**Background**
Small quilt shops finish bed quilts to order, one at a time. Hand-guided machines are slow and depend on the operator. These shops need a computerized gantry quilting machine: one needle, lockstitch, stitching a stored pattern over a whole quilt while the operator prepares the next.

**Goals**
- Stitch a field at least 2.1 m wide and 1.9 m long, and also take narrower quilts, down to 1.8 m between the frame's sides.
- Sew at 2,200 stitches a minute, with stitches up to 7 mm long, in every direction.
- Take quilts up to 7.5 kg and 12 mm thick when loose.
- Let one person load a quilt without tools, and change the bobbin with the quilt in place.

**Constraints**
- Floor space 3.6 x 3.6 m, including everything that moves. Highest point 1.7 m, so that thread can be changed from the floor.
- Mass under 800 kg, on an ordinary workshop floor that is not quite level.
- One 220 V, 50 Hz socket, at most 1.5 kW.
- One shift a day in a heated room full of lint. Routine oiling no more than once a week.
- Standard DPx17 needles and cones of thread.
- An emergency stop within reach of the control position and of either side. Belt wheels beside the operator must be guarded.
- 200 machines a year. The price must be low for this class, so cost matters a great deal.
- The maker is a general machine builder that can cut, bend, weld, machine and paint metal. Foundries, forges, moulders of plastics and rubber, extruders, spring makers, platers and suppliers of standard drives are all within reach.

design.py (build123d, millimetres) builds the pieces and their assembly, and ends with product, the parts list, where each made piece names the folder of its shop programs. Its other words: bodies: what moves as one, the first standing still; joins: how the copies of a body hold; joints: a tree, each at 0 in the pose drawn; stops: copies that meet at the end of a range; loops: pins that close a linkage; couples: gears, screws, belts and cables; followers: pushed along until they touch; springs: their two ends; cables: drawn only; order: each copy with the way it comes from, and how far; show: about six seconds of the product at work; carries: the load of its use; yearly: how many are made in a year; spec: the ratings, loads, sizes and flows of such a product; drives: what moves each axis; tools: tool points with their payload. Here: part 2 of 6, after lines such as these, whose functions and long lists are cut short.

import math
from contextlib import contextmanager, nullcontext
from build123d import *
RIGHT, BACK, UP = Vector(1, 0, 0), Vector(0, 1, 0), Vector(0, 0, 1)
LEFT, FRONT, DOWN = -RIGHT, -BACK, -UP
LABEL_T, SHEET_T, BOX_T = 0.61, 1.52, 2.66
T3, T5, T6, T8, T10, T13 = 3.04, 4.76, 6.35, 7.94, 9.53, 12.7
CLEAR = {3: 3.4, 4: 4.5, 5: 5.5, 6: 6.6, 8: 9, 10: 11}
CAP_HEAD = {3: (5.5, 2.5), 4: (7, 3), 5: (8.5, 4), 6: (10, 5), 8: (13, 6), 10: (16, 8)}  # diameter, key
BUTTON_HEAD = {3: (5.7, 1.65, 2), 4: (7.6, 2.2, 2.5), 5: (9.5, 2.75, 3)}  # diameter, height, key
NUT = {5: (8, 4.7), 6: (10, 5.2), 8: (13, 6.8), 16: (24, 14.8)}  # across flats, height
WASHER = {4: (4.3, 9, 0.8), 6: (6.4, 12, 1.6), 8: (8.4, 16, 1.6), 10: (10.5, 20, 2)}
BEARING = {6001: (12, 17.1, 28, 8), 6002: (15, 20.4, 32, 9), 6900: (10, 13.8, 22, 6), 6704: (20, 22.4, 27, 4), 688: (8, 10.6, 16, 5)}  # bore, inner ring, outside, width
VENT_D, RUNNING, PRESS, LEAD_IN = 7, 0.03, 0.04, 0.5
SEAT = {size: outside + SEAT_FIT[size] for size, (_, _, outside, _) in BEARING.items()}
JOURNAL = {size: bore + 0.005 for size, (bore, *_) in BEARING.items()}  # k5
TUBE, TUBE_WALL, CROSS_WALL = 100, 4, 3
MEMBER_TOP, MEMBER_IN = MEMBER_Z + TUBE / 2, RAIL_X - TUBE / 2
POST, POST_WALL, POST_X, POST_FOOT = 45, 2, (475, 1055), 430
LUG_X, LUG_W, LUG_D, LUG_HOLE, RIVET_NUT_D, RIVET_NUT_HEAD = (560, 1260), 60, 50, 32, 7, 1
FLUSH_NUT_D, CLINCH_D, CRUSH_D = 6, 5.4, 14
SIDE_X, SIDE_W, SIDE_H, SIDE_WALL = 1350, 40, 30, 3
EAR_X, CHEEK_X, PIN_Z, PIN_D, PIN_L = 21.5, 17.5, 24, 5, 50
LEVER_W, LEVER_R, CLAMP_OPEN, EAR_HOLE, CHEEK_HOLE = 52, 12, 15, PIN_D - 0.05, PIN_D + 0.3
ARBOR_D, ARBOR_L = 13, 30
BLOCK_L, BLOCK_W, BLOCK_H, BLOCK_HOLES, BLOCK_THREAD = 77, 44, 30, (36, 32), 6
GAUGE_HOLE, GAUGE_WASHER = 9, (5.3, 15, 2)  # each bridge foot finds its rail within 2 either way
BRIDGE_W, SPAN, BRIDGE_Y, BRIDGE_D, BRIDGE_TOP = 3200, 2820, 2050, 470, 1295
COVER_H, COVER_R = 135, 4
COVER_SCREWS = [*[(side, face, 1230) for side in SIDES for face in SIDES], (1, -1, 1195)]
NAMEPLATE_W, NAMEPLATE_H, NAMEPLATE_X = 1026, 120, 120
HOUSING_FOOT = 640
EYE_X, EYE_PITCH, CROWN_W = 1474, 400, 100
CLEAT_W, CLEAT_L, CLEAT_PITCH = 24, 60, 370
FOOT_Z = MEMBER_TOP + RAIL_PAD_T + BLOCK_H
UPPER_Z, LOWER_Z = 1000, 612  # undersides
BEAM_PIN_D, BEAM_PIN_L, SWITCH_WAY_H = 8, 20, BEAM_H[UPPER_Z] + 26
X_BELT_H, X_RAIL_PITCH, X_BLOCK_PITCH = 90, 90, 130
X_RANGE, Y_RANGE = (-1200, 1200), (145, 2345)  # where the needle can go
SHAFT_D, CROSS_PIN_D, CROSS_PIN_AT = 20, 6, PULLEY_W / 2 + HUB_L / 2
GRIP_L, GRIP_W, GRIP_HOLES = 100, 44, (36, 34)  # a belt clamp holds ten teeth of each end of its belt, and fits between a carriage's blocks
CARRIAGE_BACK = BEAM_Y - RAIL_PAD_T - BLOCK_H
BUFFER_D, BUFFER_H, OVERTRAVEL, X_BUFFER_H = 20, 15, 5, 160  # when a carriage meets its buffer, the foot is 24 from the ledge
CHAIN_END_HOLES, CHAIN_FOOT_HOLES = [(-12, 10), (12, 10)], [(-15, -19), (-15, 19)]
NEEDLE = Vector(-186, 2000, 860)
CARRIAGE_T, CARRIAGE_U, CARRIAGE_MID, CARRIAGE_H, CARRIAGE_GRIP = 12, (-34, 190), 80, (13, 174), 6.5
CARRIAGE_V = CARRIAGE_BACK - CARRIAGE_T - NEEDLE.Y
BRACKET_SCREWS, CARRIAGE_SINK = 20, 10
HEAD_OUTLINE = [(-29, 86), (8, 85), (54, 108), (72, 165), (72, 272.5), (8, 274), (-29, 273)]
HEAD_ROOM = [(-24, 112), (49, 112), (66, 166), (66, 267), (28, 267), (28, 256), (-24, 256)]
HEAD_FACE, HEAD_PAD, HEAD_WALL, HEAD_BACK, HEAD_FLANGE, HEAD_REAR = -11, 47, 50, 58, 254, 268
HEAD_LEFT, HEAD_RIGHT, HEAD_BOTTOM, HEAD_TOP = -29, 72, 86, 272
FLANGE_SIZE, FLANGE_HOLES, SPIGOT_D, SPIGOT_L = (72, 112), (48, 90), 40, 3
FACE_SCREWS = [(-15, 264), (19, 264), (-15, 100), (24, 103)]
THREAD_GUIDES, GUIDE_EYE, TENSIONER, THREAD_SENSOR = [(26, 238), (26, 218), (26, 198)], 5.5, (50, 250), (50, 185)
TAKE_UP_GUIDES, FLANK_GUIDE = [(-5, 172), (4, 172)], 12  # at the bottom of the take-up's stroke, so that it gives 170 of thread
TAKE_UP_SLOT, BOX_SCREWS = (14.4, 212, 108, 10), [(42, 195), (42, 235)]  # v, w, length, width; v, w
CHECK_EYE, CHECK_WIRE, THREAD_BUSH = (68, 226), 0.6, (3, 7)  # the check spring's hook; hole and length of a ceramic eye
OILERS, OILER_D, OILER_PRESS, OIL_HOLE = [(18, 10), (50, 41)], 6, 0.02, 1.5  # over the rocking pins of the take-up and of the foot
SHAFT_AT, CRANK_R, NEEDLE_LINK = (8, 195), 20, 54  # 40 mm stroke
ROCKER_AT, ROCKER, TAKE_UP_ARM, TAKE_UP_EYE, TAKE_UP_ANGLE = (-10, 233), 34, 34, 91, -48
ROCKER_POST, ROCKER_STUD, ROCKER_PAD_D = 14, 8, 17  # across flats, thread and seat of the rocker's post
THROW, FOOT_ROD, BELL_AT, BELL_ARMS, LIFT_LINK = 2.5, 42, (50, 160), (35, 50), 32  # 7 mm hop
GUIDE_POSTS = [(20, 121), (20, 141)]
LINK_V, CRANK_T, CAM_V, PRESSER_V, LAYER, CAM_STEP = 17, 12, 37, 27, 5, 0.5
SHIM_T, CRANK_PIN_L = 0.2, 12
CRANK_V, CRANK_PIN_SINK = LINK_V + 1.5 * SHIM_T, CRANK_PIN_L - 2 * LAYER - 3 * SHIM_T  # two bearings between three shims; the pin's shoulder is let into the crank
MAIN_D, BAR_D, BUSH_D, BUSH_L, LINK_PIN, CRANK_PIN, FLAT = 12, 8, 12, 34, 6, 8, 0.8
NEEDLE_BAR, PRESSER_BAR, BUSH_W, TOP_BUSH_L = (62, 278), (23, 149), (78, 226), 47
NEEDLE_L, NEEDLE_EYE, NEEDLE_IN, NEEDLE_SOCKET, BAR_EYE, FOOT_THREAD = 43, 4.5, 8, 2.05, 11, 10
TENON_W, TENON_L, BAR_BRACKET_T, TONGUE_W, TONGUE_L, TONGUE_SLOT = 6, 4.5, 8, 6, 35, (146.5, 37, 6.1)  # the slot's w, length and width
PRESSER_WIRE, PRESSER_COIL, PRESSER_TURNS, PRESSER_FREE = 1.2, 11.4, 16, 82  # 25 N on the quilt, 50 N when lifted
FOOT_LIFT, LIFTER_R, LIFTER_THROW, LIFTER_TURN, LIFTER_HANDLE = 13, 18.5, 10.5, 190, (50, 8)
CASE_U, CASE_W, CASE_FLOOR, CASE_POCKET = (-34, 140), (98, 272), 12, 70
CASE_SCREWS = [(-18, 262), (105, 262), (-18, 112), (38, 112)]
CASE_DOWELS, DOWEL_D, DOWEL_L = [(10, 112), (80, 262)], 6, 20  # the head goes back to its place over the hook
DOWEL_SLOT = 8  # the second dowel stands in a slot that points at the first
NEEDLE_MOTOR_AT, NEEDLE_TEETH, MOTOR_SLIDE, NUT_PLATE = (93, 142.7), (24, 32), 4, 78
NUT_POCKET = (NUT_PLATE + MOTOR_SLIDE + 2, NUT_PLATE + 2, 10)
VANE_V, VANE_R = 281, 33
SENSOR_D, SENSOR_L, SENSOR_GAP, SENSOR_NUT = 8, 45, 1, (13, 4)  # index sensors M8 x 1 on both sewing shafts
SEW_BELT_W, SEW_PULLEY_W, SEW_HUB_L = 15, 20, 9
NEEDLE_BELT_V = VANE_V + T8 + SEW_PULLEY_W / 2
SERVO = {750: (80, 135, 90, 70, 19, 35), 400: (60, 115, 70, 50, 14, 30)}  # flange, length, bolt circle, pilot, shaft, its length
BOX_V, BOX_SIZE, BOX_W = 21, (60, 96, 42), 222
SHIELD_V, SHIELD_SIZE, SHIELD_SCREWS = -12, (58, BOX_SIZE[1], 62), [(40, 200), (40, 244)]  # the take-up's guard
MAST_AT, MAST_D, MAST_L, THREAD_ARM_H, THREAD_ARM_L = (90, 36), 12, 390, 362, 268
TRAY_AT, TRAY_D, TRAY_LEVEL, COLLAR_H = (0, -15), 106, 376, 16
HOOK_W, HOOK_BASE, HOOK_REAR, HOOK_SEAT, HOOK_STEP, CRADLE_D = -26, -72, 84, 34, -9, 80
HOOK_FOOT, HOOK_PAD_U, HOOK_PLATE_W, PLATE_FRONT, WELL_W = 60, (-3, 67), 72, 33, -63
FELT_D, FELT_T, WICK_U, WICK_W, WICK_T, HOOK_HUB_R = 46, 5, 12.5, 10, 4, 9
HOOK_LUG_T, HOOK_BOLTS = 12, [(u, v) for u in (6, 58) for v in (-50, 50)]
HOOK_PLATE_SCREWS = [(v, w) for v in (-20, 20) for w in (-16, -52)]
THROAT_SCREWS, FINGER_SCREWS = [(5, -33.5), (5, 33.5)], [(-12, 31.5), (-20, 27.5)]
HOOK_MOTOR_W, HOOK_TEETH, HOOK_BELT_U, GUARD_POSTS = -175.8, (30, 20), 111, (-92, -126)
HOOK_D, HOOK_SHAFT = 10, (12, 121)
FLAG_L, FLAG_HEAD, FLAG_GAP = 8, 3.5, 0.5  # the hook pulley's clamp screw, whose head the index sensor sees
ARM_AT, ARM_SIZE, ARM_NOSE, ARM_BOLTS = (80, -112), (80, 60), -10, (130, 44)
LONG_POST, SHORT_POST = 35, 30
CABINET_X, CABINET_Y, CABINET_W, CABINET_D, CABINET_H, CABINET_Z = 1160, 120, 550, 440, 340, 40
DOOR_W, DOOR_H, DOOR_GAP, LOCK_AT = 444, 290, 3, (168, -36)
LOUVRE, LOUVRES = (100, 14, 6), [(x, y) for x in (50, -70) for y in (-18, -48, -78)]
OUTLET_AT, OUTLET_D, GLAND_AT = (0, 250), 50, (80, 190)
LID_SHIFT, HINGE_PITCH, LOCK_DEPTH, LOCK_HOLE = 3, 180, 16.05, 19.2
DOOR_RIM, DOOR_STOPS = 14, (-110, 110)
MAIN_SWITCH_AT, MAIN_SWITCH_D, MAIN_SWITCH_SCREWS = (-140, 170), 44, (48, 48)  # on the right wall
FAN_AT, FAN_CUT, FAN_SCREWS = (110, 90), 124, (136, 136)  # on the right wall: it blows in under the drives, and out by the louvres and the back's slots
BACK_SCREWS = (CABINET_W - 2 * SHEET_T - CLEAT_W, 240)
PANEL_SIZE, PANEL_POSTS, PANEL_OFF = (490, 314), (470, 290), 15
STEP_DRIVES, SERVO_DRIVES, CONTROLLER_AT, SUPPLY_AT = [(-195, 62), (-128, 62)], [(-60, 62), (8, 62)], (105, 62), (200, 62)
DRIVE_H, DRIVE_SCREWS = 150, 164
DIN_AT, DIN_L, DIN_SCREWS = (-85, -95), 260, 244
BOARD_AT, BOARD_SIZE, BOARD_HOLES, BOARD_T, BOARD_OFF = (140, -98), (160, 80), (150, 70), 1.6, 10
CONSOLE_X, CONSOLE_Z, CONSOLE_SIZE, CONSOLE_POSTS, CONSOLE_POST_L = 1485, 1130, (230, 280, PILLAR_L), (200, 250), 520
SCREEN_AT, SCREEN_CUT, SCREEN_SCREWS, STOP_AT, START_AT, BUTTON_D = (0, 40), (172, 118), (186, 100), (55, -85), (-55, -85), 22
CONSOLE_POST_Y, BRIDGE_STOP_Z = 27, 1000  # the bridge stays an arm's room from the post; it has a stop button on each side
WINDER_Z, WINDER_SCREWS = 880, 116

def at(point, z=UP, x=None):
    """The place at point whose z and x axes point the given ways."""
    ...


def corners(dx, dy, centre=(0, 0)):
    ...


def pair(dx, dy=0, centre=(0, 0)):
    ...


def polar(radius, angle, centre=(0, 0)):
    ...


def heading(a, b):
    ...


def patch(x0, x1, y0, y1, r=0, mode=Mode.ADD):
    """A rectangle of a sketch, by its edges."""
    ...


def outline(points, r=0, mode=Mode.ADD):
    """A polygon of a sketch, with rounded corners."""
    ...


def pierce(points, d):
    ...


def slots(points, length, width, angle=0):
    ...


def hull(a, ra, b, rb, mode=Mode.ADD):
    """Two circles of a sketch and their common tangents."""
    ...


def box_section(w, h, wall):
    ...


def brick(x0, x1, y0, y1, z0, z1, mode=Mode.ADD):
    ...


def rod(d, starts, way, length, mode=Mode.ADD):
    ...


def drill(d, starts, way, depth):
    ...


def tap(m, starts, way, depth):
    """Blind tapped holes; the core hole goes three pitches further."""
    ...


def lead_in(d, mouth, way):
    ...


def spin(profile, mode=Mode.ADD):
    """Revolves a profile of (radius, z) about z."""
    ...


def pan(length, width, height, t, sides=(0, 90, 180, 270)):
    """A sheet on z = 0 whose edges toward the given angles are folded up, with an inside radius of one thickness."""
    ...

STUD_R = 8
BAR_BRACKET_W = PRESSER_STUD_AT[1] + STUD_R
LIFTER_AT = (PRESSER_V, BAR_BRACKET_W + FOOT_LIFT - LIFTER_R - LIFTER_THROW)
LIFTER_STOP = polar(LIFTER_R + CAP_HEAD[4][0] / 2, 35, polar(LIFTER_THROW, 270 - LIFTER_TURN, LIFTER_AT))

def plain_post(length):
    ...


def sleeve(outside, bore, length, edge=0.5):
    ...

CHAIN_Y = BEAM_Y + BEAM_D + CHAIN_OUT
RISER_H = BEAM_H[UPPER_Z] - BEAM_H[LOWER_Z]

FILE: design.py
BUFFER_POST_L = SPAN / 2 + X_RANGE[0] + CARRIAGE_U[0] - BUFFER_H - OVERTRAVEL
STUD = {6: (2.3, 2, 8), 8: (3.2, 2.5, 10.5)}  # radius and width of the relief, length


def post(flats, length, m, depth, stud=6):
    """A hexagon pillar on z = 0 with a threaded stud below and a tapped top."""
    neck, relief, reach = STUD[stud]
    with BuildPart() as p:
        with BuildSketch():
            RegularPolygon(flats / 2, 6, major_radius=False)
        extrude(amount=length)
        spin([(0, 0), (neck, 0), (neck, -relief), (stud / 2, -relief), (stud / 2, stud / 2 - neck - reach), (neck, -reach), (0, -reach)])
        tap(m, [(0, 0, length)], DOWN, depth)
    return p.part


def make_buffer_post():
    return post(19, BUFFER_POST_L, 6, 10)


HOUSING_H = BRIDGE_TOP - HOUSING_FOOT
CLEAT_Z = FOOT_Z + T13 + CLEAT_W / 2


def make_end_housing():
    with BuildPart() as p:
        pan(BRIDGE_D, HOUSING_H, (BRIDGE_W - SPAN) / 2, SHEET_T, (0, 90, 180))
        drill(10, [(x, HOUSING_H / 2, BRIDGE_W / 2 - EYE_X) for x, _ in pair(EYE_PITCH)], FRONT, SHEET_T)
        drill(6.5, [(x, CLEAT_Z - HOUSING_FOOT - HOUSING_H / 2, 0) for x, _ in pair(CLEAT_PITCH)], UP, SHEET_T)
        drill(BUTTON_D + 0.3, [(0, BRIDGE_STOP_Z - HOUSING_FOOT - HOUSING_H / 2, 0)], UP, SHEET_T)
    return p.part


def make_top_cover():
    with BuildPart() as p:
        with BuildSketch(Plane.YZ):
            for inset in (0, SHEET_T):
                patch(inset - BRIDGE_D / 2, BRIDGE_D / 2 - inset, -2 * COVER_H, -inset, COVER_R + SHEET_T - inset, Mode.SUBTRACT if inset else Mode.ADD)
            patch(-BRIDGE_D, BRIDGE_D, -COVER_H, 1, mode=Mode.INTERSECT)
        extrude(amount=SPAN / 2 - 1, both=True)
        for s, e, z in COVER_SCREWS:
            drill(6.5, [(s * (SPAN - CLEAT_L) / 2, e * BRIDGE_D / 2, z - BRIDGE_TOP)], FRONT * e, SHEET_T)
    return p.part


def make_nameplate():
    with BuildPart() as p:
        with BuildSketch():
            RectangleRounded(NAMEPLATE_W, NAMEPLATE_H, 4)
        extrude(amount=LABEL_T)
    return p.part


# Carriages

X_BLOCKS = corners(X_BLOCK_PITCH, X_RAIL_PITCH, (CARRIAGE_MID, X_BELT_H))
BLOCK_SCREWS = [point for centre in X_BLOCKS for point in corners(*BLOCK_HOLES, centre)]
GRIP_SCREWS = corners(*GRIP_HOLES, (CARRIAGE_MID, X_BELT_H))
HEAD_BOLTS, HEAD_DOWELS = [[(u, w + NEEDLE.Z - UPPER_Z) for u, w in points] for points in (CASE_SCREWS, CASE_DOWELS)]
HOOK_ARM_BOLTS = corners(*ARM_BOLTS, (ARM_AT[0], ARM_AT[1] + NEEDLE.Z - LOWER_Z))


def carriage_plate(lower_edge, bolts, m):
    """x runs right from the needle, y up from the beam's underside."""
    with BuildPart() as p:
        with BuildSketch():
            outline([*lower_edge, (CARRIAGE_U[1], CARRIAGE_H[0]), (CARRIAGE_U[1], CARRIAGE_H[1]), (CARRIAGE_U[0], CARRIAGE_H[1])], 7)
            pierce(BLOCK_SCREWS + GRIP_SCREWS, CLEAR[5])
            pierce(bolts, m)
        extrude(amount=CARRIAGE_T)
        drill(CARRIAGE_SINK, [(x, y, CARRIAGE_T) for x, y in BLOCK_SCREWS + GRIP_SCREWS], DOWN, CARRIAGE_T - CARRIAGE_GRIP)
        tap(5, [(CARRIAGE_MID + x, CARRIAGE_H[1], CARRIAGE_T / 2) for x, _ in pair(BRACKET_SCREWS)], FRONT, 14)
    return p.part


def make_head_carriage_plate():
    apron = CASE_W[0] + NEEDLE.Z - UPPER_Z
    with BuildPart() as p:
        add(carriage_plate([(CARRIAGE_U[0], apron), (CASE_U[1], apron), (CASE_U[1], CARRIAGE_H[0])], HEAD_BOLTS, 6))
        drill(DOWEL_D - 0.02, HEAD_DOWELS, UP, CARRIAGE_T)
    return p.part


def make_hook_carriage_plate():
    return carriage_plate([(CARRIAGE_U[0], CARRIAGE_H[0])], HOOK_ARM_BOLTS, 8)


BRACKET_REACH = CHAIN_Y - CARRIAGE_BACK + CARRIAGE_T / 2


def make_chain_bracket():
    """Tows the drag chain; the upper one is the flag for the proximity switches."""
    with BuildPart() as p:
        with BuildSketch():
            patch(-20, 20, -8, BRACKET_REACH + 6, 3)
            pierce(pair(BRACKET_SCREWS) + [(a, BRACKET_REACH - b) for a, b in CHAIN_END_HOLES], CLEAR[5])
        extrude(amount=T3)
    return p.part


def make_bracket_riser():
    with BuildPart() as p:
        with BuildSketch():
            Rectangle(2 * BRACKET_SCREWS, CARRIAGE_T)
            pierce(pair(BRACKET_SCREWS), CLEAR[5])
        extrude(amount=RISER_H)
    return p.part


# Needle head


def head_outside(stock=0, prints=0):
    """Crank chamber, tapered arm and flange, drafted from the parting through the shaft; stock is added to the faces that are milled."""
    u, w = SHAFT_AT
    draft, face = 1.5 if stock else 0, HEAD_FACE - prints
    with BuildPart() as chamber:
        with BuildSketch(Plane.XZ):
            outline(HEAD_OUTLINE, 7)
        extrude(amount=HEAD_BACK + 5, both=True)
        with BuildSketch():
            outline([(u, face - draft), (80, face), (80, HEAD_BACK - 1.5), (u, HEAD_BACK), (-30, HEAD_BACK - 1), (-30, face)])
        extrude(amount=300, mode=Mode.INTERSECT)
    with BuildPart() as flange:
        a, b = FLANGE_SIZE[0] / 2, FLANGE_SIZE[1] / 2
        with BuildSketch(Plane.XZ.offset(-HEAD_FLANGE)):
            outline([(u, w - b), (u + a, w - b + 1), (u + a, w + b - 1), (u, w + b), (u - a, w + b - 1), (u - a, w - b + 1)], 7)
        extrude(amount=-30)
        rear = HEAD_REAR + (SPIGOT_L + stock if stock else 0)
        with BuildSketch():
            outline([(u, HEAD_FLANGE), (u + a + 2, HEAD_FLANGE + 1), (u + a + 2, rear), (u, rear + draft), (u - a - 2, rear), (u - a - 2, HEAD_FLANGE + 1)])
        extrude(amount=300, mode=Mode.INTERSECT)
    with BuildPart() as p:
        add([chamber.part, flange.part])
        with BuildSketch(Plane((u, 0, w))):
            with BuildLine():
                FilletPolyline((31, HEAD_BACK - 3), (25, HEAD_BACK + 4), (29, HEAD_FLANGE - 4), (35, HEAD_FLANGE + 3), radius=8)
                Polyline((35, HEAD_FLANGE + 3), (0, HEAD_FLANGE + 3), (0, HEAD_BACK - 3), (31, HEAD_BACK - 3))
            make_face()
        revolve(axis=Axis((u, 0, w), BACK))
    return p.part


HEAD_PADS = [BELL_AT, *GUIDE_POSTS]
HEAD_END = HEAD_REAR + SPIGOT_L
NECK_D, BEARING_PAD_D, FACE_THREAD, TAKE_UP_SLOT_R, KEY_HOLE = 22, 38, 8.5, 4.5, 6
FLANK = heading(*HEAD_OUTLINE[2:4])
FLANK_AT, FLANK_OUT = polar(FLANK_GUIDE, FLANK, HEAD_OUTLINE[2]), polar(1, FLANK - 90)
SIDE_GUIDES = [(Vector(HEAD_RIGHT, v, w), RIGHT) for v, w in TAKE_UP_GUIDES] + [(Vector(FLANK_AT[0], 0, FLANK_AT[1]), Vector(FLANK_OUT[0], 0, FLANK_OUT[1]))]


def head_inside(stock=0, prints=1):
    """The core: crank chamber and the hollow of the arm, with raised pads on the chamber's back wall."""
    u, w = SHAFT_AT
    with BuildPart() as p:
        with BuildSketch(Plane.XZ.offset(-HEAD_WALL)):
            outline(HEAD_ROOM, 5)
        extrude(amount=HEAD_WALL - HEAD_FACE + prints)
        fillet(p.faces().sort_by(Axis.Y)[-1].edges(), 2.5)
        drill(12, [(x, HEAD_PAD - stock, z) for x, z in HEAD_PADS], BACK, 10)
        drill(ROCKER_PAD_D, [(ROCKER_AT[0], HEAD_PAD - stock, ROCKER_AT[1])], BACK, 10)
        drill(BEARING_PAD_D, [(u, HEAD_PAD - stock, w)], BACK, 10)
        with BuildSketch(Plane((u, 0, w))):
            outline([(0, 30), (NECK_D / 2, 30), (NECK_D / 2, 60), (19, 68), (23, 244), (NECK_D / 2, 256), (NECK_D / 2, HEAD_END + prints), (0, HEAD_END + prints)])
        revolve(axis=Axis((u, 0, w), BACK))
    return p.part


def make_head_casting():
    u, w = SHAFT_AT
    seat, width = SEAT[6001], BEARING[6001][3]
    with BuildPart() as p:
        add(head_outside())
        add(head_inside(), mode=Mode.SUBTRACT)
        rod(SPIGOT_D, [(u, HEAD_REAR, w)], BACK, SPIGOT_L)
        drill(seat, [(u, HEAD_PAD, w), (u, HEAD_END - width, w)], BACK, width)
        lead_in(seat, (u, HEAD_PAD, w), BACK)
        lead_in(seat, (u, HEAD_END, w), FRONT)
        drill(8, [(x, HEAD_REAR, z) for x, z in corners(*FLANGE_HOLES, SHAFT_AT)], FRONT, HEAD_REAR - HEAD_FLANGE)
        drill(6, [(x, HEAD_PAD, z) for x, z in GUIDE_POSTS], BACK, HEAD_BACK - HEAD_PAD)
        drill(ROCKER_STUD, [(ROCKER_AT[0], HEAD_PAD, ROCKER_AT[1])], BACK, HEAD_BACK - HEAD_PAD)
        drill(4, [(BELL_AT[0], HEAD_PAD, BELL_AT[1])], BACK, HEAD_BACK - HEAD_PAD)
        tap(4, [(x, HEAD_FACE, z) for x, z in FACE_SCREWS], BACK, FACE_THREAD)
        drill(BUSH_D, [(0, v, HEAD_BOTTOM - 2) for v in (0, PRESSER_V)], UP, 30)
        drill(BUSH_D, [(0, 0, HEAD_TOP + 3)], DOWN, 22)
        drill(5, [(HEAD_RIGHT, v, z) for v, z in BOX_SCREWS], LEFT, 8)
        for point, out in SIDE_GUIDES:
            drill(4, [point], -out, 8)
        drill(4, [(HEAD_LEFT, *point) for point in (LIFTER_AT, LIFTER_STOP)], RIGHT, 8)
        drill(OILER_D, [(*point, HEAD_TOP + 3) for point in OILERS], DOWN, 20)
        with BuildSketch(Plane.YZ.offset(HEAD_LEFT)):  # guides the presser bar's bracket
            with Locations((PRESSER_V, TONGUE_SLOT[0])):
                SlotOverall(*TONGUE_SLOT[1:], rotation=90)
        extrude(amount=6, mode=Mode.SUBTRACT)
        with BuildSketch(Plane.YZ.offset(HEAD_RIGHT)):
            with Locations(TAKE_UP_SLOT[:2]):
                RectangleRounded(TAKE_UP_SLOT[3], TAKE_UP_SLOT[2], TAKE_UP_SLOT_R)
        extrude(amount=-10, mode=Mode.SUBTRACT)
    return p.part


def make_face_plate():
    with BuildPart() as p:
        with BuildSketch():
            outline(HEAD_OUTLINE, 7)
            slots([(0, 215)], 88, 8, 90)  # the needle bar shows, and is oiled, through this slot
            pierce(FACE_SCREWS, CLEAR[4])
            pierce([*THREAD_GUIDES, TENSIONER, THREAD_SENSOR], 4)
        extrude(amount=T5)
    return p.part


def servo_holes(watts, centre=(0, 0)):
    return [polar(SERVO[watts][2] / 2, angle, centre) for angle in (45, 135, 225, 315)]


CASE_T, CASE_SINK, CASE_HOLE, SPIGOT_PLAY, PILOT_DEPTH = CARRIAGE_V - HEAD_REAR, 15, 48, 0.1, 3.5
CASE_KEY_Z, CASE_SENSOR_Z = CARRIAGE_V - NEEDLE_BELT_V - (SEW_PULLEY_W + SEW_HUB_L) / 2, CARRIAGE_V - VANE_V - T8 / 2
PILOT_W, MOTOR_SLOT_W, DOWEL_DEPTH = SERVO[750][3] + SPIGOT_PLAY, 6, 12


def case_pocket():
    """Room for the belt, its pulleys and the motor's nut plate."""
    with BuildSketch() as s:
        hull(SHAFT_AT, CASE_POCKET / 2, NEEDLE_MOTOR_AT, CASE_POCKET / 2)
        with Locations(NEEDLE_MOTOR_AT):
            RectangleRounded(*NUT_POCKET)
    return s.sketch


def dowel_slot():
    with BuildSketch() as s:
        with Locations(CASE_DOWELS[1]):
            SlotOverall(DOWEL_SLOT, DOWEL_D + RUNNING, rotation=heading(*CASE_DOWELS))
    return s.sketch


def make_belt_case():
    """Joins head, motor and carriage plate; z runs forward from the plate. The motor slides sideways to tension the belt."""
    with BuildPart() as p:
        with BuildSketch():
            patch(*CASE_U, *CASE_W, 8)
            pierce(CASE_SCREWS, CLEAR[6])
            pierce(corners(*FLANGE_HOLES, SHAFT_AT), CLEAR[8])
            pierce([SHAFT_AT], SPIGOT_D + SPIGOT_PLAY)
            pierce([NEEDLE_MOTOR_AT], CASE_HOLE)
            slots(servo_holes(750, NEEDLE_MOTOR_AT), MOTOR_SLOT_W + MOTOR_SLIDE, MOTOR_SLOT_W)
        extrude(amount=CASE_T)
        extrude(case_pocket(), amount=CASE_T - CASE_FLOOR, mode=Mode.SUBTRACT)
        drill(CASE_SINK, corners(*FLANGE_HOLES, SHAFT_AT), UP, CASE_T - CASE_FLOOR)
        with BuildSketch(Plane.XY.offset(CASE_T)):
            with Locations(NEEDLE_MOTOR_AT):
                SlotOverall(PILOT_W + MOTOR_SLIDE, PILOT_W)
        extrude(amount=-PILOT_DEPTH, mode=Mode.SUBTRACT)
        lead_in(SPIGOT_D + SPIGOT_PLAY, (*SHAFT_AT, CASE_T), DOWN)
        drill(DOWEL_D + RUNNING, CASE_DOWELS[:1], UP, DOWEL_DEPTH)
        extrude(dowel_slot(), amount=DOWEL_DEPTH, mode=Mode.SUBTRACT)
        drill(KEY_HOLE, [(SHAFT_AT[0], CASE_W[1], CASE_KEY_Z)], FRONT, CASE_W[1] - SHAFT_AT[1])  # a key reaches the main pulley's set screw here
        drill(SENSOR_D, [(CASE_U[0], SHAFT_AT[1], CASE_SENSOR_Z)], RIGHT, SHAFT_AT[0] - CASE_U[0])
    return p.part


def make_motor_nut_plate():
    with BuildPart() as p:
        with BuildSketch():
            RectangleRounded(NUT_PLATE, NUT_PLATE, 10)
            pierce([(0, 0)], CASE_HOLE)
            pierce(servo_holes(750), 5)
        extrude(amount=T5)
    return p.part


MAIN_END, MAIN_BAR = CARRIAGE_V - 2, 16
MAIN_SHOULDERS = (HEAD_PAD + BEARING[6001][3], HEAD_END - BEARING[6001][3])
MAIN_FLATS = ((CRANK_V, CAM_V), (VANE_V, MAIN_END))


def shaft_end(size, end, shoulder, seat):
    """The profile from a shaft's end to its shoulder, with a bearing's seat of that length."""
    r, inward = BEARING[size][0] / 2, math.copysign(1, shoulder - end)
    journal = [(r, shoulder - (seat + 0.5) * inward), (JOURNAL[size] / 2, shoulder - seat * inward), (JOURNAL[size] / 2, shoulder)] if seat else [(r, shoulder)]
    return [(r - LEAD_IN, end), (r, end + LEAD_IN * inward), *journal]


def shouldered_shaft(d, first, last):
    spin([(0, first[0][1]), *first, (d / 2, first[-1][1]), (d / 2, last[-1][1]), *last[::-1], (0, last[0][1])])


MAIN_ENDS = [shaft_end(6001, end, shoulder, BEARING[6001][3]) for end, shoulder in zip((CRANK_V, MAIN_END), MAIN_SHOULDERS)]


def make_main_shaft():
    with BuildPart() as p:
        shouldered_shaft(MAIN_BAR, *MAIN_ENDS)
        for span in MAIN_FLATS:
            brick(MAIN_D / 2 - FLAT, MAIN_D, -MAIN_D, MAIN_D, *span, Mode.SUBTRACT)
    return p.part


def make_shaft_spacer():
    return sleeve(16, MAIN_D + 0.2, LAYER, 0.3)


CRANK_HUB = 14


def make_needle_crank():
    with BuildPart() as p:
        with BuildSketch() as s:
            Circle(25)  # counterweight
            patch(-30, 30, -7, 30, mode=Mode.SUBTRACT)
            outline([(-CRANK_HUB, -10), (CRANK_HUB, -10), (CRANK_HUB, 8), (6, CRANK_R + 6.5), (-6, CRANK_R + 6.5), (-CRANK_HUB, 8)])
            fillet(s.vertices(), 3.5)
            pierce([(0, 0)], MAIN_D)
            pierce([(0, CRANK_R)], 6)
        extrude(amount=CRANK_T)
        drill(CRANK_PIN, [(0, CRANK_R, CRANK_T)], DOWN, CRANK_PIN_SINK)
        drill(5, [(0, 0, CRANK_T / 2)], RIGHT, CRANK_HUB)
    return p.part


def make_balance_vane():
    """Stands opposite the crank pin, and lessens the head's upright shaking. Its edge tells the index sensor the needle's place."""
    with BuildPart() as p:
        with BuildSketch() as s:
            Circle(VANE_R)
            patch(-VANE_R, VANE_R, -5, VANE_R + 1, mode=Mode.SUBTRACT)
            patch(-CRANK_HUB, CRANK_HUB, -CRANK_HUB, MAIN_D)
            fillet(s.vertices(), 2)
            pierce([(0, 0)], MAIN_D)
        extrude(amount=T8)
        drill(5, [(0, 0, T8 / 2)], RIGHT, CRANK_HUB)
    return p.part


PLAIN_EYE, EYE_WALL = LINK_PIN + RUNNING, 2.5


def link(length, bearing=None):
    """An eye that turns all round takes a ball bearing; one that only rocks is plain, with an oil hole."""
    plain_r = LINK_PIN / 2 + 3
    with BuildPart() as p:
        with BuildSketch():
            hull((0, 0), BEARING[bearing][2] / 2 + EYE_WALL if bearing else plain_r, (length, 0), plain_r)
            pierce([(0, 0)], SEAT[bearing] if bearing else PLAIN_EYE)
            pierce([(length, 0)], PLAIN_EYE)
        extrude(amount=T5)
        drill(OIL_HOLE, [(x, 0, T5 / 2) for x in ([length] if bearing else [0, length])], BACK, 2 * plain_r)
    return p.part


def make_needle_link():
    return link(NEEDLE_LINK, 688)


def make_take_up_rocker():
    return link(ROCKER)


def make_foot_rod():
    return link(FOOT_ROD, 6704)


def make_lifting_link():
    return link(LIFT_LINK)


LEVER_EYE = polar(TAKE_UP_EYE, TAKE_UP_ANGLE)


def make_take_up_lever():
    with BuildPart() as p:
        with BuildSketch():
            hull((0, 0), BEARING[688][2] / 2 + EYE_WALL, (TAKE_UP_ARM, 0), 5.5)
            hull((0, 0), 7, LEVER_EYE, 4)
            pierce([(0, 0)], SEAT[688])
            pierce([(TAKE_UP_ARM, 0)], 4)
            pierce([LEVER_EYE], THREAD_BUSH[0])
        extrude(amount=T5)
    return p.part


def make_lifting_crank():
    """Bell crank between the eccentric's rod and the presser bar; the rod's pin in the inner hole gives a higher hop."""
    with BuildPart() as p:
        with BuildSketch():
            hull((0, 0), 7, (BELL_ARMS[0], 0), 5.5)
            hull((0, 0), 6.5, (0, BELL_ARMS[1]), 5)
            pierce([(0, 0)], PLAIN_EYE)
            pierce([(BELL_ARMS[0], 0), (BELL_ARMS[0] - 8, 0), (0, BELL_ARMS[1])], 4)
        extrude(amount=T5)
    return p.part


CAM_HUB_D, CAM_HUB_L = 26, CAM_V - CRANK_V - CRANK_T  # the hub is smaller than the foot rod's eye
CAM_R, CAM_COLLAR_R = JOURNAL[6704] / 2, 11
CAM_PROFILE = [(CAM_HUB_D / 2, 0), (CAM_HUB_D / 2, CAM_HUB_L), (CAM_COLLAR_R, CAM_HUB_L), (CAM_COLLAR_R, CAM_HUB_L + CAM_STEP), (CAM_R, CAM_HUB_L + CAM_STEP),
               (CAM_R, CAM_HUB_L + LAYER - 0.4), (CAM_R - 0.4, CAM_HUB_L + LAYER)]


def make_foot_eccentric():
    with BuildPart() as p:
        spin([(0, 0), *CAM_PROFILE, (0, CAM_HUB_L + LAYER)])
        drill(MAIN_D, [(-THROW, 0, 0)], UP, CAM_HUB_L + LAYER)
        drill(5, [(0, 0, CAM_HUB_L / 2)], RIGHT, CAM_HUB_D / 2)
    return p.part


BUSH_BORE = BAR_D + 0.03  # after pressing in, a piloted reamer goes through both of the needle bar's bushes in line


def make_bar_bush():
    return sleeve(BUSH_D + PRESS, BUSH_BORE, BUSH_L)


def make_top_bush():
    return sleeve(BUSH_D + PRESS, BUSH_BORE, TOP_BUSH_L)


def make_needle_bar():
    with BuildPart() as p:
        add(sleeve(BAR_D - RUNNING, 0, NEEDLE_BAR[1] - NEEDLE_BAR[0]))
        drill(NEEDLE_SOCKET, [(0, 0, 0)], UP, NEEDLE_IN)  # takes the 2 mm shank of a DPx17 needle
        drill(3, [(0, 0, NEEDLE_IN / 2)], LEFT, BAR_D / 2)
        drill(THREAD_BUSH[0], [(BAR_D / 2, 0, BAR_EYE)], LEFT, BAR_D)  # leads the thread down the needle
    return p.part


PRESSER_L = PRESSER_BAR[1] - PRESSER_BAR[0]
BRACKET_FLAT = (BAR_BRACKET_W - PRESSER_BAR[0], PRESSER_L)

def make_presser_bar():
    """A tenon keys the foot to it, and a flat keys its bracket."""
    with BuildPart() as p:
        with Locations((0, 0, -TENON_L)):
            add(sleeve(BAR_D - RUNNING, 0, PRESSER_L + TENON_L))
        brick(-BAR_D, -TENON_W / 2, -BAR_D, BAR_D, -TENON_L, 0, Mode.SUBTRACT)
        for span in ((-TENON_L, 0), BRACKET_FLAT):
            brick(TENON_W / 2, BAR_D, -BAR_D, BAR_D, *span, Mode.SUBTRACT)
        tap(4, [(0, 0, -TENON_L)], UP, FOOT_THREAD)
    return p.part


def make_bar_bracket():
    """Rests on the lifting stud. Its tongue runs in the head's left wall, so that the foot cannot swing; x runs left, y to the front."""
    half = TONGUE_W / 2
    with BuildPart() as p:
        with BuildSketch():
            outline([(-7, -6.5), (7, -6.5), (14, -half), (TONGUE_L, -half), (TONGUE_L, half), (14, half), (7, 8.5), (-7, 8.5)], 2.5)
            pierce([(0, 0)], BAR_D)
        extrude(amount=BAR_BRACKET_T)
        drill(5, [(0, 0, BAR_BRACKET_T / 2)], BACK, 8.5)
    return p.part


def make_presser_spring():
    return ring(PRESSER_COIL - 2 * PRESSER_WIRE, PRESSER_COIL, BUSH_W[0] - PRESSER_BAR[0])


def make_foot_lifter():
    """An eccentric under the bracket's tongue. One screw's head stops its handle when the foot is down, and its rim when the foot is up."""
    length, width = LIFTER_HANDLE
    handle = heading(LIFTER_AT, LIFTER_STOP) - math.degrees(math.asin((width + CAP_HEAD[4][0]) / 2 / math.dist(LIFTER_AT, LIFTER_STOP)))
    with BuildPart() as p:
        with BuildSketch():
            with Locations((0, -LIFTER_THROW)):
                Circle(LIFTER_R)
            hull((0, 0), width / 2, polar(length, handle), width / 2)
            pierce([(0, 0)], LINK_PIN + 0.1)
        extrude(amount=BOX_T)
    return p.part


STUD_PROFILE = [(STUD_R, -9), (STUD_R, 7), (LINK_PIN / 2, 7), (LINK_PIN / 2, 16.3), (LINK_PIN / 2 - 0.5, 16.8)]


def make_bar_stud():
    """Its pin carries the link. One is set on the needle bar; the other slides on the presser bar and only lifts it, so that the foot rides over seams."""
    with BuildPart() as p:
        spin([(0, STUD_PROFILE[0][1]), *STUD_PROFILE, (0, STUD_PROFILE[-1][1])])
        drill(BAR_D + RUNNING, [(0, -STUD_R, 0)], BACK, 2 * STUD_R)
        drill(4, [(0, 0, 0)], DOWN, 9)
    return p.part


def make_slide_guide():
    with BuildPart() as p:
        with BuildSketch():
            outline([(-9, 113), (27, 113), (27, 147), (9, 163.5), (-9, 163.5)], 2)
            slots([(0, 149)], 63, LINK_PIN + 0.3, 90)
            pierce(GUIDE_POSTS, CLEAR[4])
        extrude(amount=T5)
    return p.part


def make_long_post():
    return post(10, LONG_POST, 4, 9)


def make_rocker_post():
    return post(ROCKER_POST, LONG_POST, 4, 9, ROCKER_STUD)


def make_short_post():
    return post(10, SHORT_POST, 4, 9)


CUP_NECK, CUP_H, CUP_BORE = 12.5, 3.5, 9.5  # the needle bar passes through the lifted foot
CUP_PROFILE = [(6.5, -CUP_H), (8, -2.5), (9, -1), (9, 0), (CUP_NECK / 2 + PRESS / 2, 0), (CUP_NECK / 2 + PRESS / 2, T5 - 0.5), (CUP_NECK / 2 - 0.3, T5)]


def make_foot_arm():
    with BuildSketch() as mortise:
        with Locations((PRESSER_V, 0)):
            Circle(BAR_D / 2 + 0.05)
            Rectangle(TENON_W + 0.1, 2 * BAR_D, mode=Mode.INTERSECT)
    with BuildPart() as p:
        with BuildSketch():
            hull((0, 0), 9, (PRESSER_V, 0), 8.5)
            pierce([(0, 0)], CUP_NECK)
            add(mortise.sketch, mode=Mode.SUBTRACT)
        extrude(amount=T5)
    return p.part


def make_foot_cup():
    with BuildPart() as p:
        spin([(CUP_BORE / 2, -CUP_H), *CUP_PROFILE, (CUP_BORE / 2, T5)])
    return p.part


BOX_U = HEAD_RIGHT + BOX_SIZE[0] / 2


def make_head_box():
    """Stands behind the take-up lever and carries the thread mast; z runs back from its front, x to the left."""
    with BuildPart() as p:
        pan(*BOX_SIZE, BOX_T, (0, 90, 180))
        drill(CLEAR[5], [(BOX_SIZE[0] / 2, w - BOX_W, v - BOX_V) for v, w in BOX_SCREWS], LEFT, BOX_T)
        drill(CLEAR[6], [(BOX_U - MAST_AT[0], BOX_SIZE[1] / 2, MAST_AT[1] - BOX_V)], FRONT, BOX_T)
        drill(4, [(-BOX_SIZE[0] / 2, w - BOX_W, v - BOX_V) for v, w in SHIELD_SCREWS], RIGHT, BOX_T)
    return p.part


def make_take_up_guard():
    """Reaches from the head box round the front of the take-up lever; z runs back from its front, x to the left."""
    with BuildPart() as p:
        pan(*SHIELD_SIZE, SHEET_T, (180,))
        drill(CLEAR[4], [(-SHIELD_SIZE[0] / 2, w - BOX_W, v - SHIELD_V) for v, w in SHIELD_SCREWS], RIGHT, SHEET_T)
    return p.part


def make_mast_block():
    """Stiffens the box's roof under the mast"""
    with BuildPart() as p:
        with BuildSketch():
            patch(HEAD_RIGHT + BOX_T, HEAD_RIGHT + BOX_SIZE[0] - BOX_T, BOX_V + 2 * BOX_T, BOX_V + BOX_SIZE[2], 1)
            pierce([MAST_AT], CLEAR[6])
        extrude(amount=T8)
    return p.part


def make_thread_mast():
    with BuildPart() as p:
        rod(MAST_D, [(0, 0, 0)], UP, MAST_L)
        tap(6, [(0, 0, 0)], UP, 12)
        drill(THREAD_ARM_D + 0.1, [(-MAST_D / 2, 0, THREAD_ARM_H)], RIGHT, MAST_D)
        drill(4, [(0, 0, THREAD_ARM_H)], FRONT, MAST_D / 2)
    return p.part


THREAD_ARM_D, THREAD_EYES = 6, (22, 100, THREAD_ARM_L - 8)


def make_thread_arm():
    with BuildPart() as p:
        rod(THREAD_ARM_D, [(0, 0, 0)], RIGHT, THREAD_ARM_L)
        drill(3, [(x, 0, THREAD_ARM_D / 2) for x in THREAD_EYES], DOWN, THREAD_ARM_D)
    return p.part


TRAY_REACH = math.dist(MAST_AT, TRAY_AT)


def make_cone_tray():
    with BuildPart() as p:
        with BuildSketch():
            hull((0, 0), 11, (TRAY_REACH, 0), 14)
            with Locations((TRAY_REACH, 0)):
                Circle(TRAY_D / 2)
            pierce([(0, 0)], MAST_D + 0.6)
            pierce([(TRAY_REACH, 0)], CLEAR[4])
        extrude(amount=T3)
    return p.part


def make_tray_collar():
    with BuildPart() as p:
        add(sleeve(20, MAST_D + 0.2, COLLAR_H))
        drill(5, [(0, 0, 5)], FRONT, 10)
    return p.part


def make_cone_pin():
    with BuildPart() as p:
        rod(10, [(0, 0, 0)], UP, 90)
        tap(4, [(0, 0, 0)], UP, 8.5)
    return p.part


# Hook unit

ARM_L, ARM_WALL = CARRIAGE_V - T10 - ARM_NOSE, 3
HOOK_PAD_T = HOOK_BASE - ARM_AT[1] - ARM_SIZE[1] / 2


def make_hook_arm():
    with BuildPart() as p:
        with BuildSketch(Plane.YZ):
            box_section(*ARM_SIZE, ARM_WALL)
        extrude(amount=ARM_L)
    return p.part


def make_arm_flange():
    with BuildPart() as p:
        with BuildSketch():
            RectangleRounded(ARM_BOLTS[0] + 24, ARM_SIZE[1] + 14, 5)
            slots(corners(*ARM_BOLTS), 14, 9.6)  # to centre the needle in its plate
        extrude(amount=T10)
    return p.part


def make_hook_pad():
    with BuildPart() as p:
        with BuildSketch():
            patch(*HOOK_PAD_U, -ARM_AT[0] - ARM_SIZE[0] / 2, HOOK_FOOT)
            pierce(HOOK_BOLTS, 6)
        extrude(amount=HOOK_PAD_T)
    return p.part


def hook_blank(stock=0):
    """Round cradle, bearing block and foot, drafted from the underside; stock is added to the faces that are milled."""
    base, top = HOOK_BASE - stock, stock - T3
    with BuildPart() as p:
        spin([(0, HOOK_BASE - 3), (CRADLE_D / 2 + 1.5, HOOK_BASE - 3), (CRADLE_D / 2, 0), (0, 0)])
        with BuildSketch(Plane.XY.offset(HOOK_BASE - 3)):
            patch(0, HOOK_REAR + 4, -28, 28, 4)
        extrude(amount=3 - HOOK_BASE, taper=1.2)
        with BuildSketch(Plane.XY.offset(HOOK_BASE - 3)):
            patch(-4, 68, -HOOK_FOOT, HOOK_FOOT, 8)
        extrude(amount=3 + HOOK_LUG_T + 1.5, taper=1.5)
        spin([(0, WELL_W), (24, WELL_W), (27, WELL_W + 3), (28.8, 1), (0, 1)], Mode.SUBTRACT)
        with BuildSketch(Plane.YZ):  # the bobbin comes out to the front, over the rim of the oil well
            outline([(-21, -54), (21, -54), (23, 20), (-23, 20)], 6)
        extrude(amount=-CRADLE_D, mode=Mode.SUBTRACT)
        brick(-CRADLE_D, HOOK_REAR + 3 * stock, -CRADLE_D, CRADLE_D, base, top, Mode.INTERSECT)
    return p.part


STEP_U, FOOT_HOLE, SPOT_FACE_D, HOOK_NECK_D, HOOK_PLATE_THREAD, THROAT_THREAD, THROAT_SINK = -6, 8, 15, 18, 11, 6.5, 6.8


def make_hook_casting():
    with BuildPart() as p:
        add(hook_blank())
        brick(-CRADLE_D, STEP_U, -CRADLE_D, CRADLE_D, HOOK_STEP, 0, Mode.SUBTRACT)
        drill(SEAT[6900], [(HOOK_REAR, 0, HOOK_W)], LEFT, HOOK_REAR - HOOK_SEAT)
        lead_in(SEAT[6900], (HOOK_REAR, 0, HOOK_W), LEFT)
        drill(HOOK_NECK_D, [(HOOK_REAR, 0, HOOK_W)], LEFT, HOOK_REAR)
        drill(FOOT_HOLE, [(u, v, HOOK_BASE) for u, v in HOOK_BOLTS], UP, HOOK_LUG_T)  # wide, to set the hook to the needle
        drill(SPOT_FACE_D, [(u, v, HOOK_BASE + HOOK_LUG_T) for u, v in HOOK_BOLTS], UP, 3)
        tap(5, [(HOOK_REAR, v, w) for v, w in HOOK_PLATE_SCREWS], LEFT, HOOK_PLATE_THREAD)
        tap(3, [(u, v, -T3) for u, v in THROAT_SCREWS], DOWN, THROAT_THREAD)
        tap(3, [(u, v, HOOK_STEP) for u, v in FINGER_SCREWS], DOWN, THROAT_THREAD)
    return p.part


HOOK_SHOULDERS, HOOK_BAR = (26, HOOK_SEAT), 13
HOOK_ENDS = [shaft_end(6900, *sizes) for sizes in zip(HOOK_SHAFT, HOOK_SHOULDERS, (0, HOOK_REAR - HOOK_SEAT))]
HOOK_FLAT = (HOOK_BELT_U - SEW_PULLEY_W / 2 - SEW_HUB_L, HOOK_SHAFT[1])
HOOK_RELIEF_R, HOOK_RELIEF = 4.9, (HOOK_SEAT + BEARING[6900][3], HOOK_REAR - BEARING[6900][3])  # between the two journals
FLAG_U, FLAG_R = HOOK_FLAT[0] + SEW_HUB_L / 2, math.hypot(HOOK_D / 2 - FLAT + FLAG_L + FLAG_HEAD, CAP_HEAD[5][0] / 2)


def make_hook_shaft():
    with BuildPart() as p:
        shouldered_shaft(HOOK_BAR, *HOOK_ENDS)
        spin([(HOOK_RELIEF_R, HOOK_RELIEF[0]), (HOOK_D, HOOK_RELIEF[0]), (HOOK_D, HOOK_RELIEF[1]), (HOOK_RELIEF_R, HOOK_RELIEF[1])], Mode.SUBTRACT)
        brick(HOOK_D / 2 - FLAT, HOOK_D, -HOOK_D, HOOK_D, *HOOK_FLAT, Mode.SUBTRACT)
    return p.part


def make_bearing_sleeve():
    """Faced to suit, so that the motor plate holds both outer rings without play."""
    return sleeve(BEARING[6900][2] - 0.2, HOOK_NECK_D, HOOK_REAR - HOOK_SEAT - 2 * BEARING[6900][3])


def make_hook_collar():
    return sleeve(13.5, HOOK_D + 0.2, HOOK_FLAT[0] - HOOK_REAR, 0.3)


def make_hook_motor_plate():
    with BuildPart() as p:
        with BuildSketch():
            patch(-HOOK_PLATE_W / 2, HOOK_PLATE_W / 2, HOOK_MOTOR_W - HOOK_PLATE_W / 2, -4, 6)
            pierce([(0, HOOK_W)], HOOK_NECK_D)
            pierce([(0, HOOK_MOTOR_W)], SERVO[400][3] + 0.4)
            slots(HOOK_PLATE_SCREWS, 8.5, CLEAR[5], 90)  # to tension the belt
            pierce(servo_holes(400, (0, HOOK_MOTOR_W)), 5)
            pierce([(0, w) for w in GUARD_POSTS], 6)
        extrude(amount=T6)
    return p.part


def make_sensor_lug():
    with BuildPart() as p:
        with BuildSketch():
            patch(HOOK_REAR - FLAG_U, 10, -10, 10, 2)
            pierce([(0, 0)], SENSOR_D)
        extrude(amount=T6)
    return p.part


def make_oil_felt():
    """Lies in the well and holds a week's oil."""
    with BuildPart() as p:
        with BuildSketch():
            Circle(FELT_D / 2)
            patch(WICK_U, WICK_U + WICK_T, -WICK_W / 2, WICK_W / 2, mode=Mode.SUBTRACT)
        extrude(amount=FELT_T)
    return p.part


def make_oil_wick():
    """Stands in the felt and wipes the hook's hub, from where the oil is flung through a hole to the race."""
    with BuildPart() as p:
        with BuildSketch():
            patch(-WICK_W / 2, WICK_W / 2, WELL_W, HOOK_W - HOOK_HUB_R)
        extrude(amount=WICK_T)
    return p.part


GUARD_SIZE, GUARD_W = (HOOK_PLATE_W - 1, 210, 35), -108
GUARD_U = HOOK_REAR + T6 + LONG_POST + SHEET_T


def make_hook_guard():
    with BuildPart() as p:
        pan(*GUARD_SIZE, SHEET_T)
        drill(CLEAR[4], [(0, w - GUARD_W, 0) for w in GUARD_POSTS], UP, SHEET_T)
        with BuildSketch(Plane.YZ):  # notch for the index sensor
            patch(HOOK_W - GUARD_W - 6, HOOK_W - GUARD_W + 6, GUARD_U - FLAG_U - 6, 2 * LONG_POST, 3)
        extrude(amount=HOOK_PLATE_W, mode=Mode.SUBTRACT)
    return p.part


def make_needle_plate():
    with BuildPart() as p:
        with BuildSketch():
            Circle(CRADLE_D / 2)
            patch(-CRADLE_D, -PLATE_FRONT, -CRADLE_D, CRADLE_D, mode=Mode.SUBTRACT)
            pierce([(0, 0)], 2.6)
        extrude(amount=T3)
        with Locations(*[(u, v, T3) for u, v in THROAT_SCREWS]):
            CounterSinkHole(CLEAR[3] / 2, THROAT_SINK / 2, counter_sink_angle=90)
    return p.part


def make_basket_finger():
    with BuildPart() as p:
        with BuildSketch():
            outline([(-7, 26), (-7, 37), (-19, 34), (-26, 28), (-22, -1.5), (-12, -1.5), (-12, 1.5), (-16.5, 1.5), (-16.5, 20)], 1)
            pierce(FINGER_SCREWS, CLEAR[3])
        extrude(amount=T3)
    return p.part


# Cabinet and console


def make_cabinet_shell():
    with BuildPart() as p:
        pan(CABINET_W, CABINET_D, CABINET_H, SHEET_T, (0, 180))
        drill(OUTLET_D + 0.4, [(CABINET_W / 2, *OUTLET_AT)], LEFT, SHEET_T)
        drill(16.3, [(-CABINET_W / 2, *GLAND_AT)], RIGHT, SHEET_T)
        drill(MAIN_SWITCH_D + 1, [(CABINET_W / 2, *MAIN_SWITCH_AT)], LEFT, SHEET_T)
        drill(CLEAR[4], [(CABINET_W / 2, *point) for point in corners(*MAIN_SWITCH_SCREWS, MAIN_SWITCH_AT)], LEFT, SHEET_T)
        with BuildSketch(Plane.YZ.offset(CABINET_W / 2)):
            with Locations(FAN_AT):
                RectangleRounded(FAN_CUT, FAN_CUT, 5)
        extrude(amount=-SHEET_T, mode=Mode.SUBTRACT)
        drill(CLINCH_D, [(CABINET_W / 2, *point) for point in corners(*FAN_SCREWS, FAN_AT)], LEFT, SHEET_T)
    return p.part


def make_cabinet_front():
    with BuildPart() as p:
        with BuildSketch():
            RectangleRounded(CABINET_W, CABINET_H, 3)
            RectangleRounded(DOOR_W + 2 * DOOR_GAP, DOOR_H + 2 * DOOR_GAP, 2, mode=Mode.SUBTRACT)
        extrude(amount=SHEET_T)
    return p.part


def make_cabinet_back():
    with BuildPart() as p:
        with BuildSketch():
            RectangleRounded(CABINET_W, CABINET_H, 3)
            pierce(corners(*PANEL_POSTS) + corners(*BACK_SCREWS), 6)
            slots([(x, 115) for x in range(-200, 201, 20)], 50, 5, 90)  # warm air leaves here
        extrude(amount=SHEET_T)
    return p.part


def make_cabinet_lid():
    with BuildPart() as p:
        pan(CABINET_W + 8, CABINET_D + 2 * LID_SHIFT, 18, SHEET_T, (0, 90, 180))
    return p.part


def make_lock_keeper():
    with BuildPart() as p:
        with BuildSketch():
            patch(-15, 15, SHEET_T, LOCK_DEPTH, 3)
        extrude(amount=T3)
    return p.part


def make_door_stop():
    """Welded behind the front at the opening's edge, x = 0; the door's rim shuts against its lip."""
    with BuildPart() as p:
        with BuildSketch():
            outline([(1, SHEET_T), (20, SHEET_T), (20, DOOR_RIM + 10), (-14, DOOR_RIM + 10), (-14, DOOR_RIM), (1, DOOR_RIM)], 1)
        extrude(amount=T5)
    return p.part


FOOT_TAPER, CABINET_FOOT = 12, (54, 50)


def make_cabinet_foot():
    with BuildPart() as p:
        with BuildSketch(Plane.YZ):
            box_section(CABINET_FOOT[1], CABINET_Z, POST_WALL)
        extrude(amount=CABINET_FOOT[0], both=True)
        with BuildSketch(Plane.XZ):
            Trapezoid(CABINET_FOOT[0] + CABINET_Z * math.tan(math.radians(FOOT_TAPER)), CABINET_Z, 90 - FOOT_TAPER, rotation=180)
        extrude(amount=CABINET_FOOT[1], both=True, mode=Mode.INTERSECT)
    return p.part


def make_cabinet_door():
    """z runs inward from its face, x to the left."""
    length, width, height = LOUVRE
    with BuildPart() as hood:
        with BuildSketch(Plane.YZ):
            outline([(-width / 2, 0), (-width / 2, -height), (width / 2, 0)])
        extrude(amount=length / 2, both=True)
        with BuildSketch(Plane.XZ):
            outline([(-length / 2, 0), (height - length / 2, -height), (length / 2 - height, -height), (length / 2, 0)])
        extrude(amount=width, both=True, mode=Mode.INTERSECT)
    with BuildPart() as p:
        pan(DOOR_W, DOOR_H, DOOR_RIM, SHEET_T)
        with Locations(*LOUVRES):
            add(hood.part)
        with Locations(*[(x, y, SHEET_T) for x, y in LOUVRES]):
            add(hood.part, mode=Mode.SUBTRACT)
        drill(LOCK_HOLE, [(*LOCK_AT, 0)], UP, SHEET_T)
    return p.part


PANEL_UNITS = [*STEP_DRIVES, *SERVO_DRIVES, CONTROLLER_AT, SUPPLY_AT]
EARTH_AT, EARTH_H = (-232, -60), 18


def make_mounting_panel():
    with BuildPart() as p:
        with BuildSketch():
            RectangleRounded(*PANEL_SIZE, 4)
            pierce(corners(*PANEL_POSTS), CLEAR[5])
            pierce([point for centre in PANEL_UNITS for point in pair(0, DRIVE_SCREWS, centre)] + pair(DIN_SCREWS, 0, DIN_AT), 4)
            pierce(corners(*BOARD_HOLES, BOARD_AT), 3)
            pierce([EARTH_AT], 5)
        extrude(amount=T5)
    return p.part


def make_interface_board():
    with BuildPart() as p:
        with BuildSketch():
            Rectangle(*BOARD_SIZE)
            pierce(corners(*BOARD_HOLES), 3.2)
        extrude(amount=BOARD_T)
    return p.part


def make_console_post():
    with BuildPart() as p:
        add(plain_post(CONSOLE_POST_L))
        drill(FLUSH_NUT_D, [(x, POST / 2, 0) for x, _ in pair(WINDER_SCREWS, 0, (WINDER_Z - MEMBER_TOP, 0))], FRONT, POST_WALL)
    return p.part


CONSOLE_CABLE_AT = (-72, 20)


def make_console_back():
    with BuildPart() as p:
        with BuildSketch():
            RectangleRounded(*CONSOLE_SIZE[:2], 3)
            pierce(corners(*CONSOLE_POSTS), CLEAR[5])
            pierce([CONSOLE_CABLE_AT], 30)
        extrude(amount=T3)
    return p.part


def make_console_cover():
    """z runs inward from its face, x to the left."""
    with BuildPart() as p:
        pan(*CONSOLE_SIZE, SHEET_T)
        with BuildSketch():
            with Locations(SCREEN_AT):
                RectangleRounded(SCREEN_CUT[0] + 1, SCREEN_CUT[1] + 1, 1)
            with Locations(STOP_AT, START_AT):
                Circle(BUTTON_D / 2 + 0.15)
            with Locations(*corners(*CONSOLE_POSTS)):
                Circle(CLEAR[5] / 2)
            with Locations(*corners(*SCREEN_SCREWS, SCREEN_AT)):
                Circle(CLEAR[4] / 2)
        extrude(amount=SHEET_T, mode=Mode.SUBTRACT)
    return p.part


# Standard parts


def socket(key, top, depth):
    with BuildSketch(Plane.XY.offset(top)) as s:
        RegularPolygon(key / 2, 6, major_radius=False)
    extrude(s.sketch, -depth, mode=Mode.SUBTRACT)


def hexagon(flats, z0, z1):
    with BuildSketch(Plane.XY.offset(z0)) as s:
        RegularPolygon(flats / 2, 6, major_radius=False)
    extrude(s.sketch, z1 - z0)


def make_cap_screw(m, length):
    with BuildPart() as p:
        spin([(0, -length), (m / 2, -length), (m / 2, 0), (CAP_HEAD[m][0] / 2, 0), (CAP_HEAD[m][0] / 2, m), (0, m)])
        socket(CAP_HEAD[m][1], m, 0.55 * m)
    return p.part


def make_flag_screw():
    with BuildPart() as p:
        rod(5, [(0, 0, 0)], DOWN, FLAG_L)
        rod(CAP_HEAD[5][0], [(0, 0, 0)], UP, FLAG_HEAD)
        socket(3, FLAG_HEAD, 2.7)
    return p.part


def make_button_screw(m, length):
    d, h, key = BUTTON_HEAD[m]
    with BuildPart() as p:
        spin([(0, -length), (m / 2, -length), (m / 2, 0), (d / 2, 0), (0.45 * d, 0.4 * h), (0.22 * d, h), (0, h)])
        socket(key, h, 0.6 * h)
    return p.part


def make_hexagon_bolt(m, length):
    with BuildPart() as p:
        rod(m, [(0, 0, 0)], DOWN, length)
        hexagon(NUT[m][0], 0, 0.66 * m)
    return p.part


def make_countersunk_screw(m, length):
    with BuildPart() as p:
        spin([(0, -length), (m / 2, -length), (m / 2, -0.62 * m), (1.12 * m, 0), (0, 0)])
        socket(BUTTON_HEAD[m][2], 0, 0.44 * m)
    return p.part


def make_set_screw(m, length):
    with BuildPart() as p:
        spin([(0, -length), (0.38 * m, -length), (m / 2, 0.12 * m - length), (m / 2, 0), (0, 0)])
        socket(m / 2, 0, 0.39 * length)
    return p.part


def make_nut(m):
    with BuildPart() as p:
        hexagon(NUT[m][0], 0, NUT[m][1])
        drill(m, [(0, 0, 0)], UP, NUT[m][1])
    return p.part


def ring(bore, outside, length):
    with BuildPart() as p:
        spin([(bore / 2, 0), (outside / 2, 0), (outside / 2, length), (bore / 2, length)])
    return p.part


def make_rivet_nut():
    with BuildPart() as p:
        spin([(2.5, -10), (RIVET_NUT_D / 2, -10), (RIVET_NUT_D / 2, 0), (5, 0), (5, RIVET_NUT_HEAD), (2.5, RIVET_NUT_HEAD)])
    return p.part


def make_flush_rivet_nut():
    with BuildPart() as p:
        spin([(2, -10), (FLUSH_NUT_D / 2, -10), (FLUSH_NUT_D / 2, 0), (2, 0)])
    return p.part


def make_clinch_nut():
    with BuildPart() as p:
        spin([(2, -0.9), (CLINCH_D / 2, -0.9), (CLINCH_D / 2, 0), (3.95, 0), (3.95, 2), (2, 2)])
    return p.part


def make_washer(m):
    return ring(*WASHER[m])


def make_gauge_washer():
    return ring(*GAUGE_WASHER)


def make_wave_washer():
    return ring(*WASHER[6][:2], 0.5)


def make_shim_ring():
    return ring(CRANK_PIN + 0.1, 10, SHIM_T)


def make_inner_ring(size):
    return ring(*BEARING[size][:2], BEARING[size][3])


def make_outer_ring(size):
    return ring(BEARING[size][1] + 0.1, *BEARING[size][2:])


def make_clamp_pin():
    return sleeve(PIN_D, 0, PIN_L)


def make_spring_arbor():
    return ring(CHEEK_HOLE, ARBOR_D, ARBOR_L)


def make_cross_pin():
    return sleeve(CROSS_PIN_D, 3.6, 40)


def make_beam_pin():
    return sleeve(BEAM_PIN_D, 5, BEAM_PIN_L)


def make_dowel_pin():
    return sleeve(DOWEL_D, 0, DOWEL_L, 0.6)


def shoulder_screw(d, length, m, thread, head):
    with BuildPart() as p:
        spin([(0, -thread), (m / 2, -thread), (m / 2, 0), (d / 2, 0), (d / 2, length), (head / 2, length), (head / 2, length + 2.2), (0, length + 2.2)])
        socket(3, length + 2.2, 2)
    return p.part


def make_link_screw():
    return shoulder_screw(LINK_PIN, LAYER, 4, 4.5, 9)


def make_crank_pin():
    return shoulder_screw(CRANK_PIN, CRANK_PIN_L, 6, 10, 12)


def make_levelling_foot():
    with BuildPart() as p:
        spin([(0, 0), (40, 0), (40, 6), (14, 16), (8, 16), (8, 100), (0, 100)])
        hexagon(22, 16, 26)
    return p.part


def tube_plug(w, h, wall):
    """The ribs by which it grips the tube are left off"""
    with BuildPart() as p:
        with BuildSketch():
            RectangleRounded(w, h, 2 * wall)
        extrude(amount=3)
        with BuildSketch():
            RectangleRounded(w - 2 * wall, h - 2 * wall, wall)
            Rectangle(w - 2 * wall - 5, h - 2 * wall - 5, mode=Mode.SUBTRACT)
        extrude(amount=-12)
    return p.part


def make_base_plug():
    return tube_plug(TUBE, TUBE, TUBE_WALL)


def make_bracket_plug():
    return tube_plug(POST, POST, POST_WALL)


def make_side_bar_plug():
    return tube_plug(SIDE_W, SIDE_H, SIDE_WALL)


def star_knob(length):
    with BuildPart() as p:
        with BuildSketch(Plane.XY.offset(12)):
            Circle(20)
            with PolarLocations(23, 6):
                Circle(7, mode=Mode.SUBTRACT)
        extrude(amount=13)
        rod(18, [(0, 0, 0)], UP, 12)
        rod(8, [(0, 0, 0)], DOWN, length)
    return p.part


def make_short_knob():
    return star_knob(70)


def make_middle_knob():
    return star_knob(80)


def make_long_knob():
    return star_knob(125)


def make_lifting_eye():
    with BuildPart() as p:
        spin([(0, -13), (4, -13), (4, 0), (10, 0), (10, 4), (5, 12), (0, 12)])
        with Locations(at((0, 0, 24), FRONT)):
            Torus(14, 4)
    return p.part
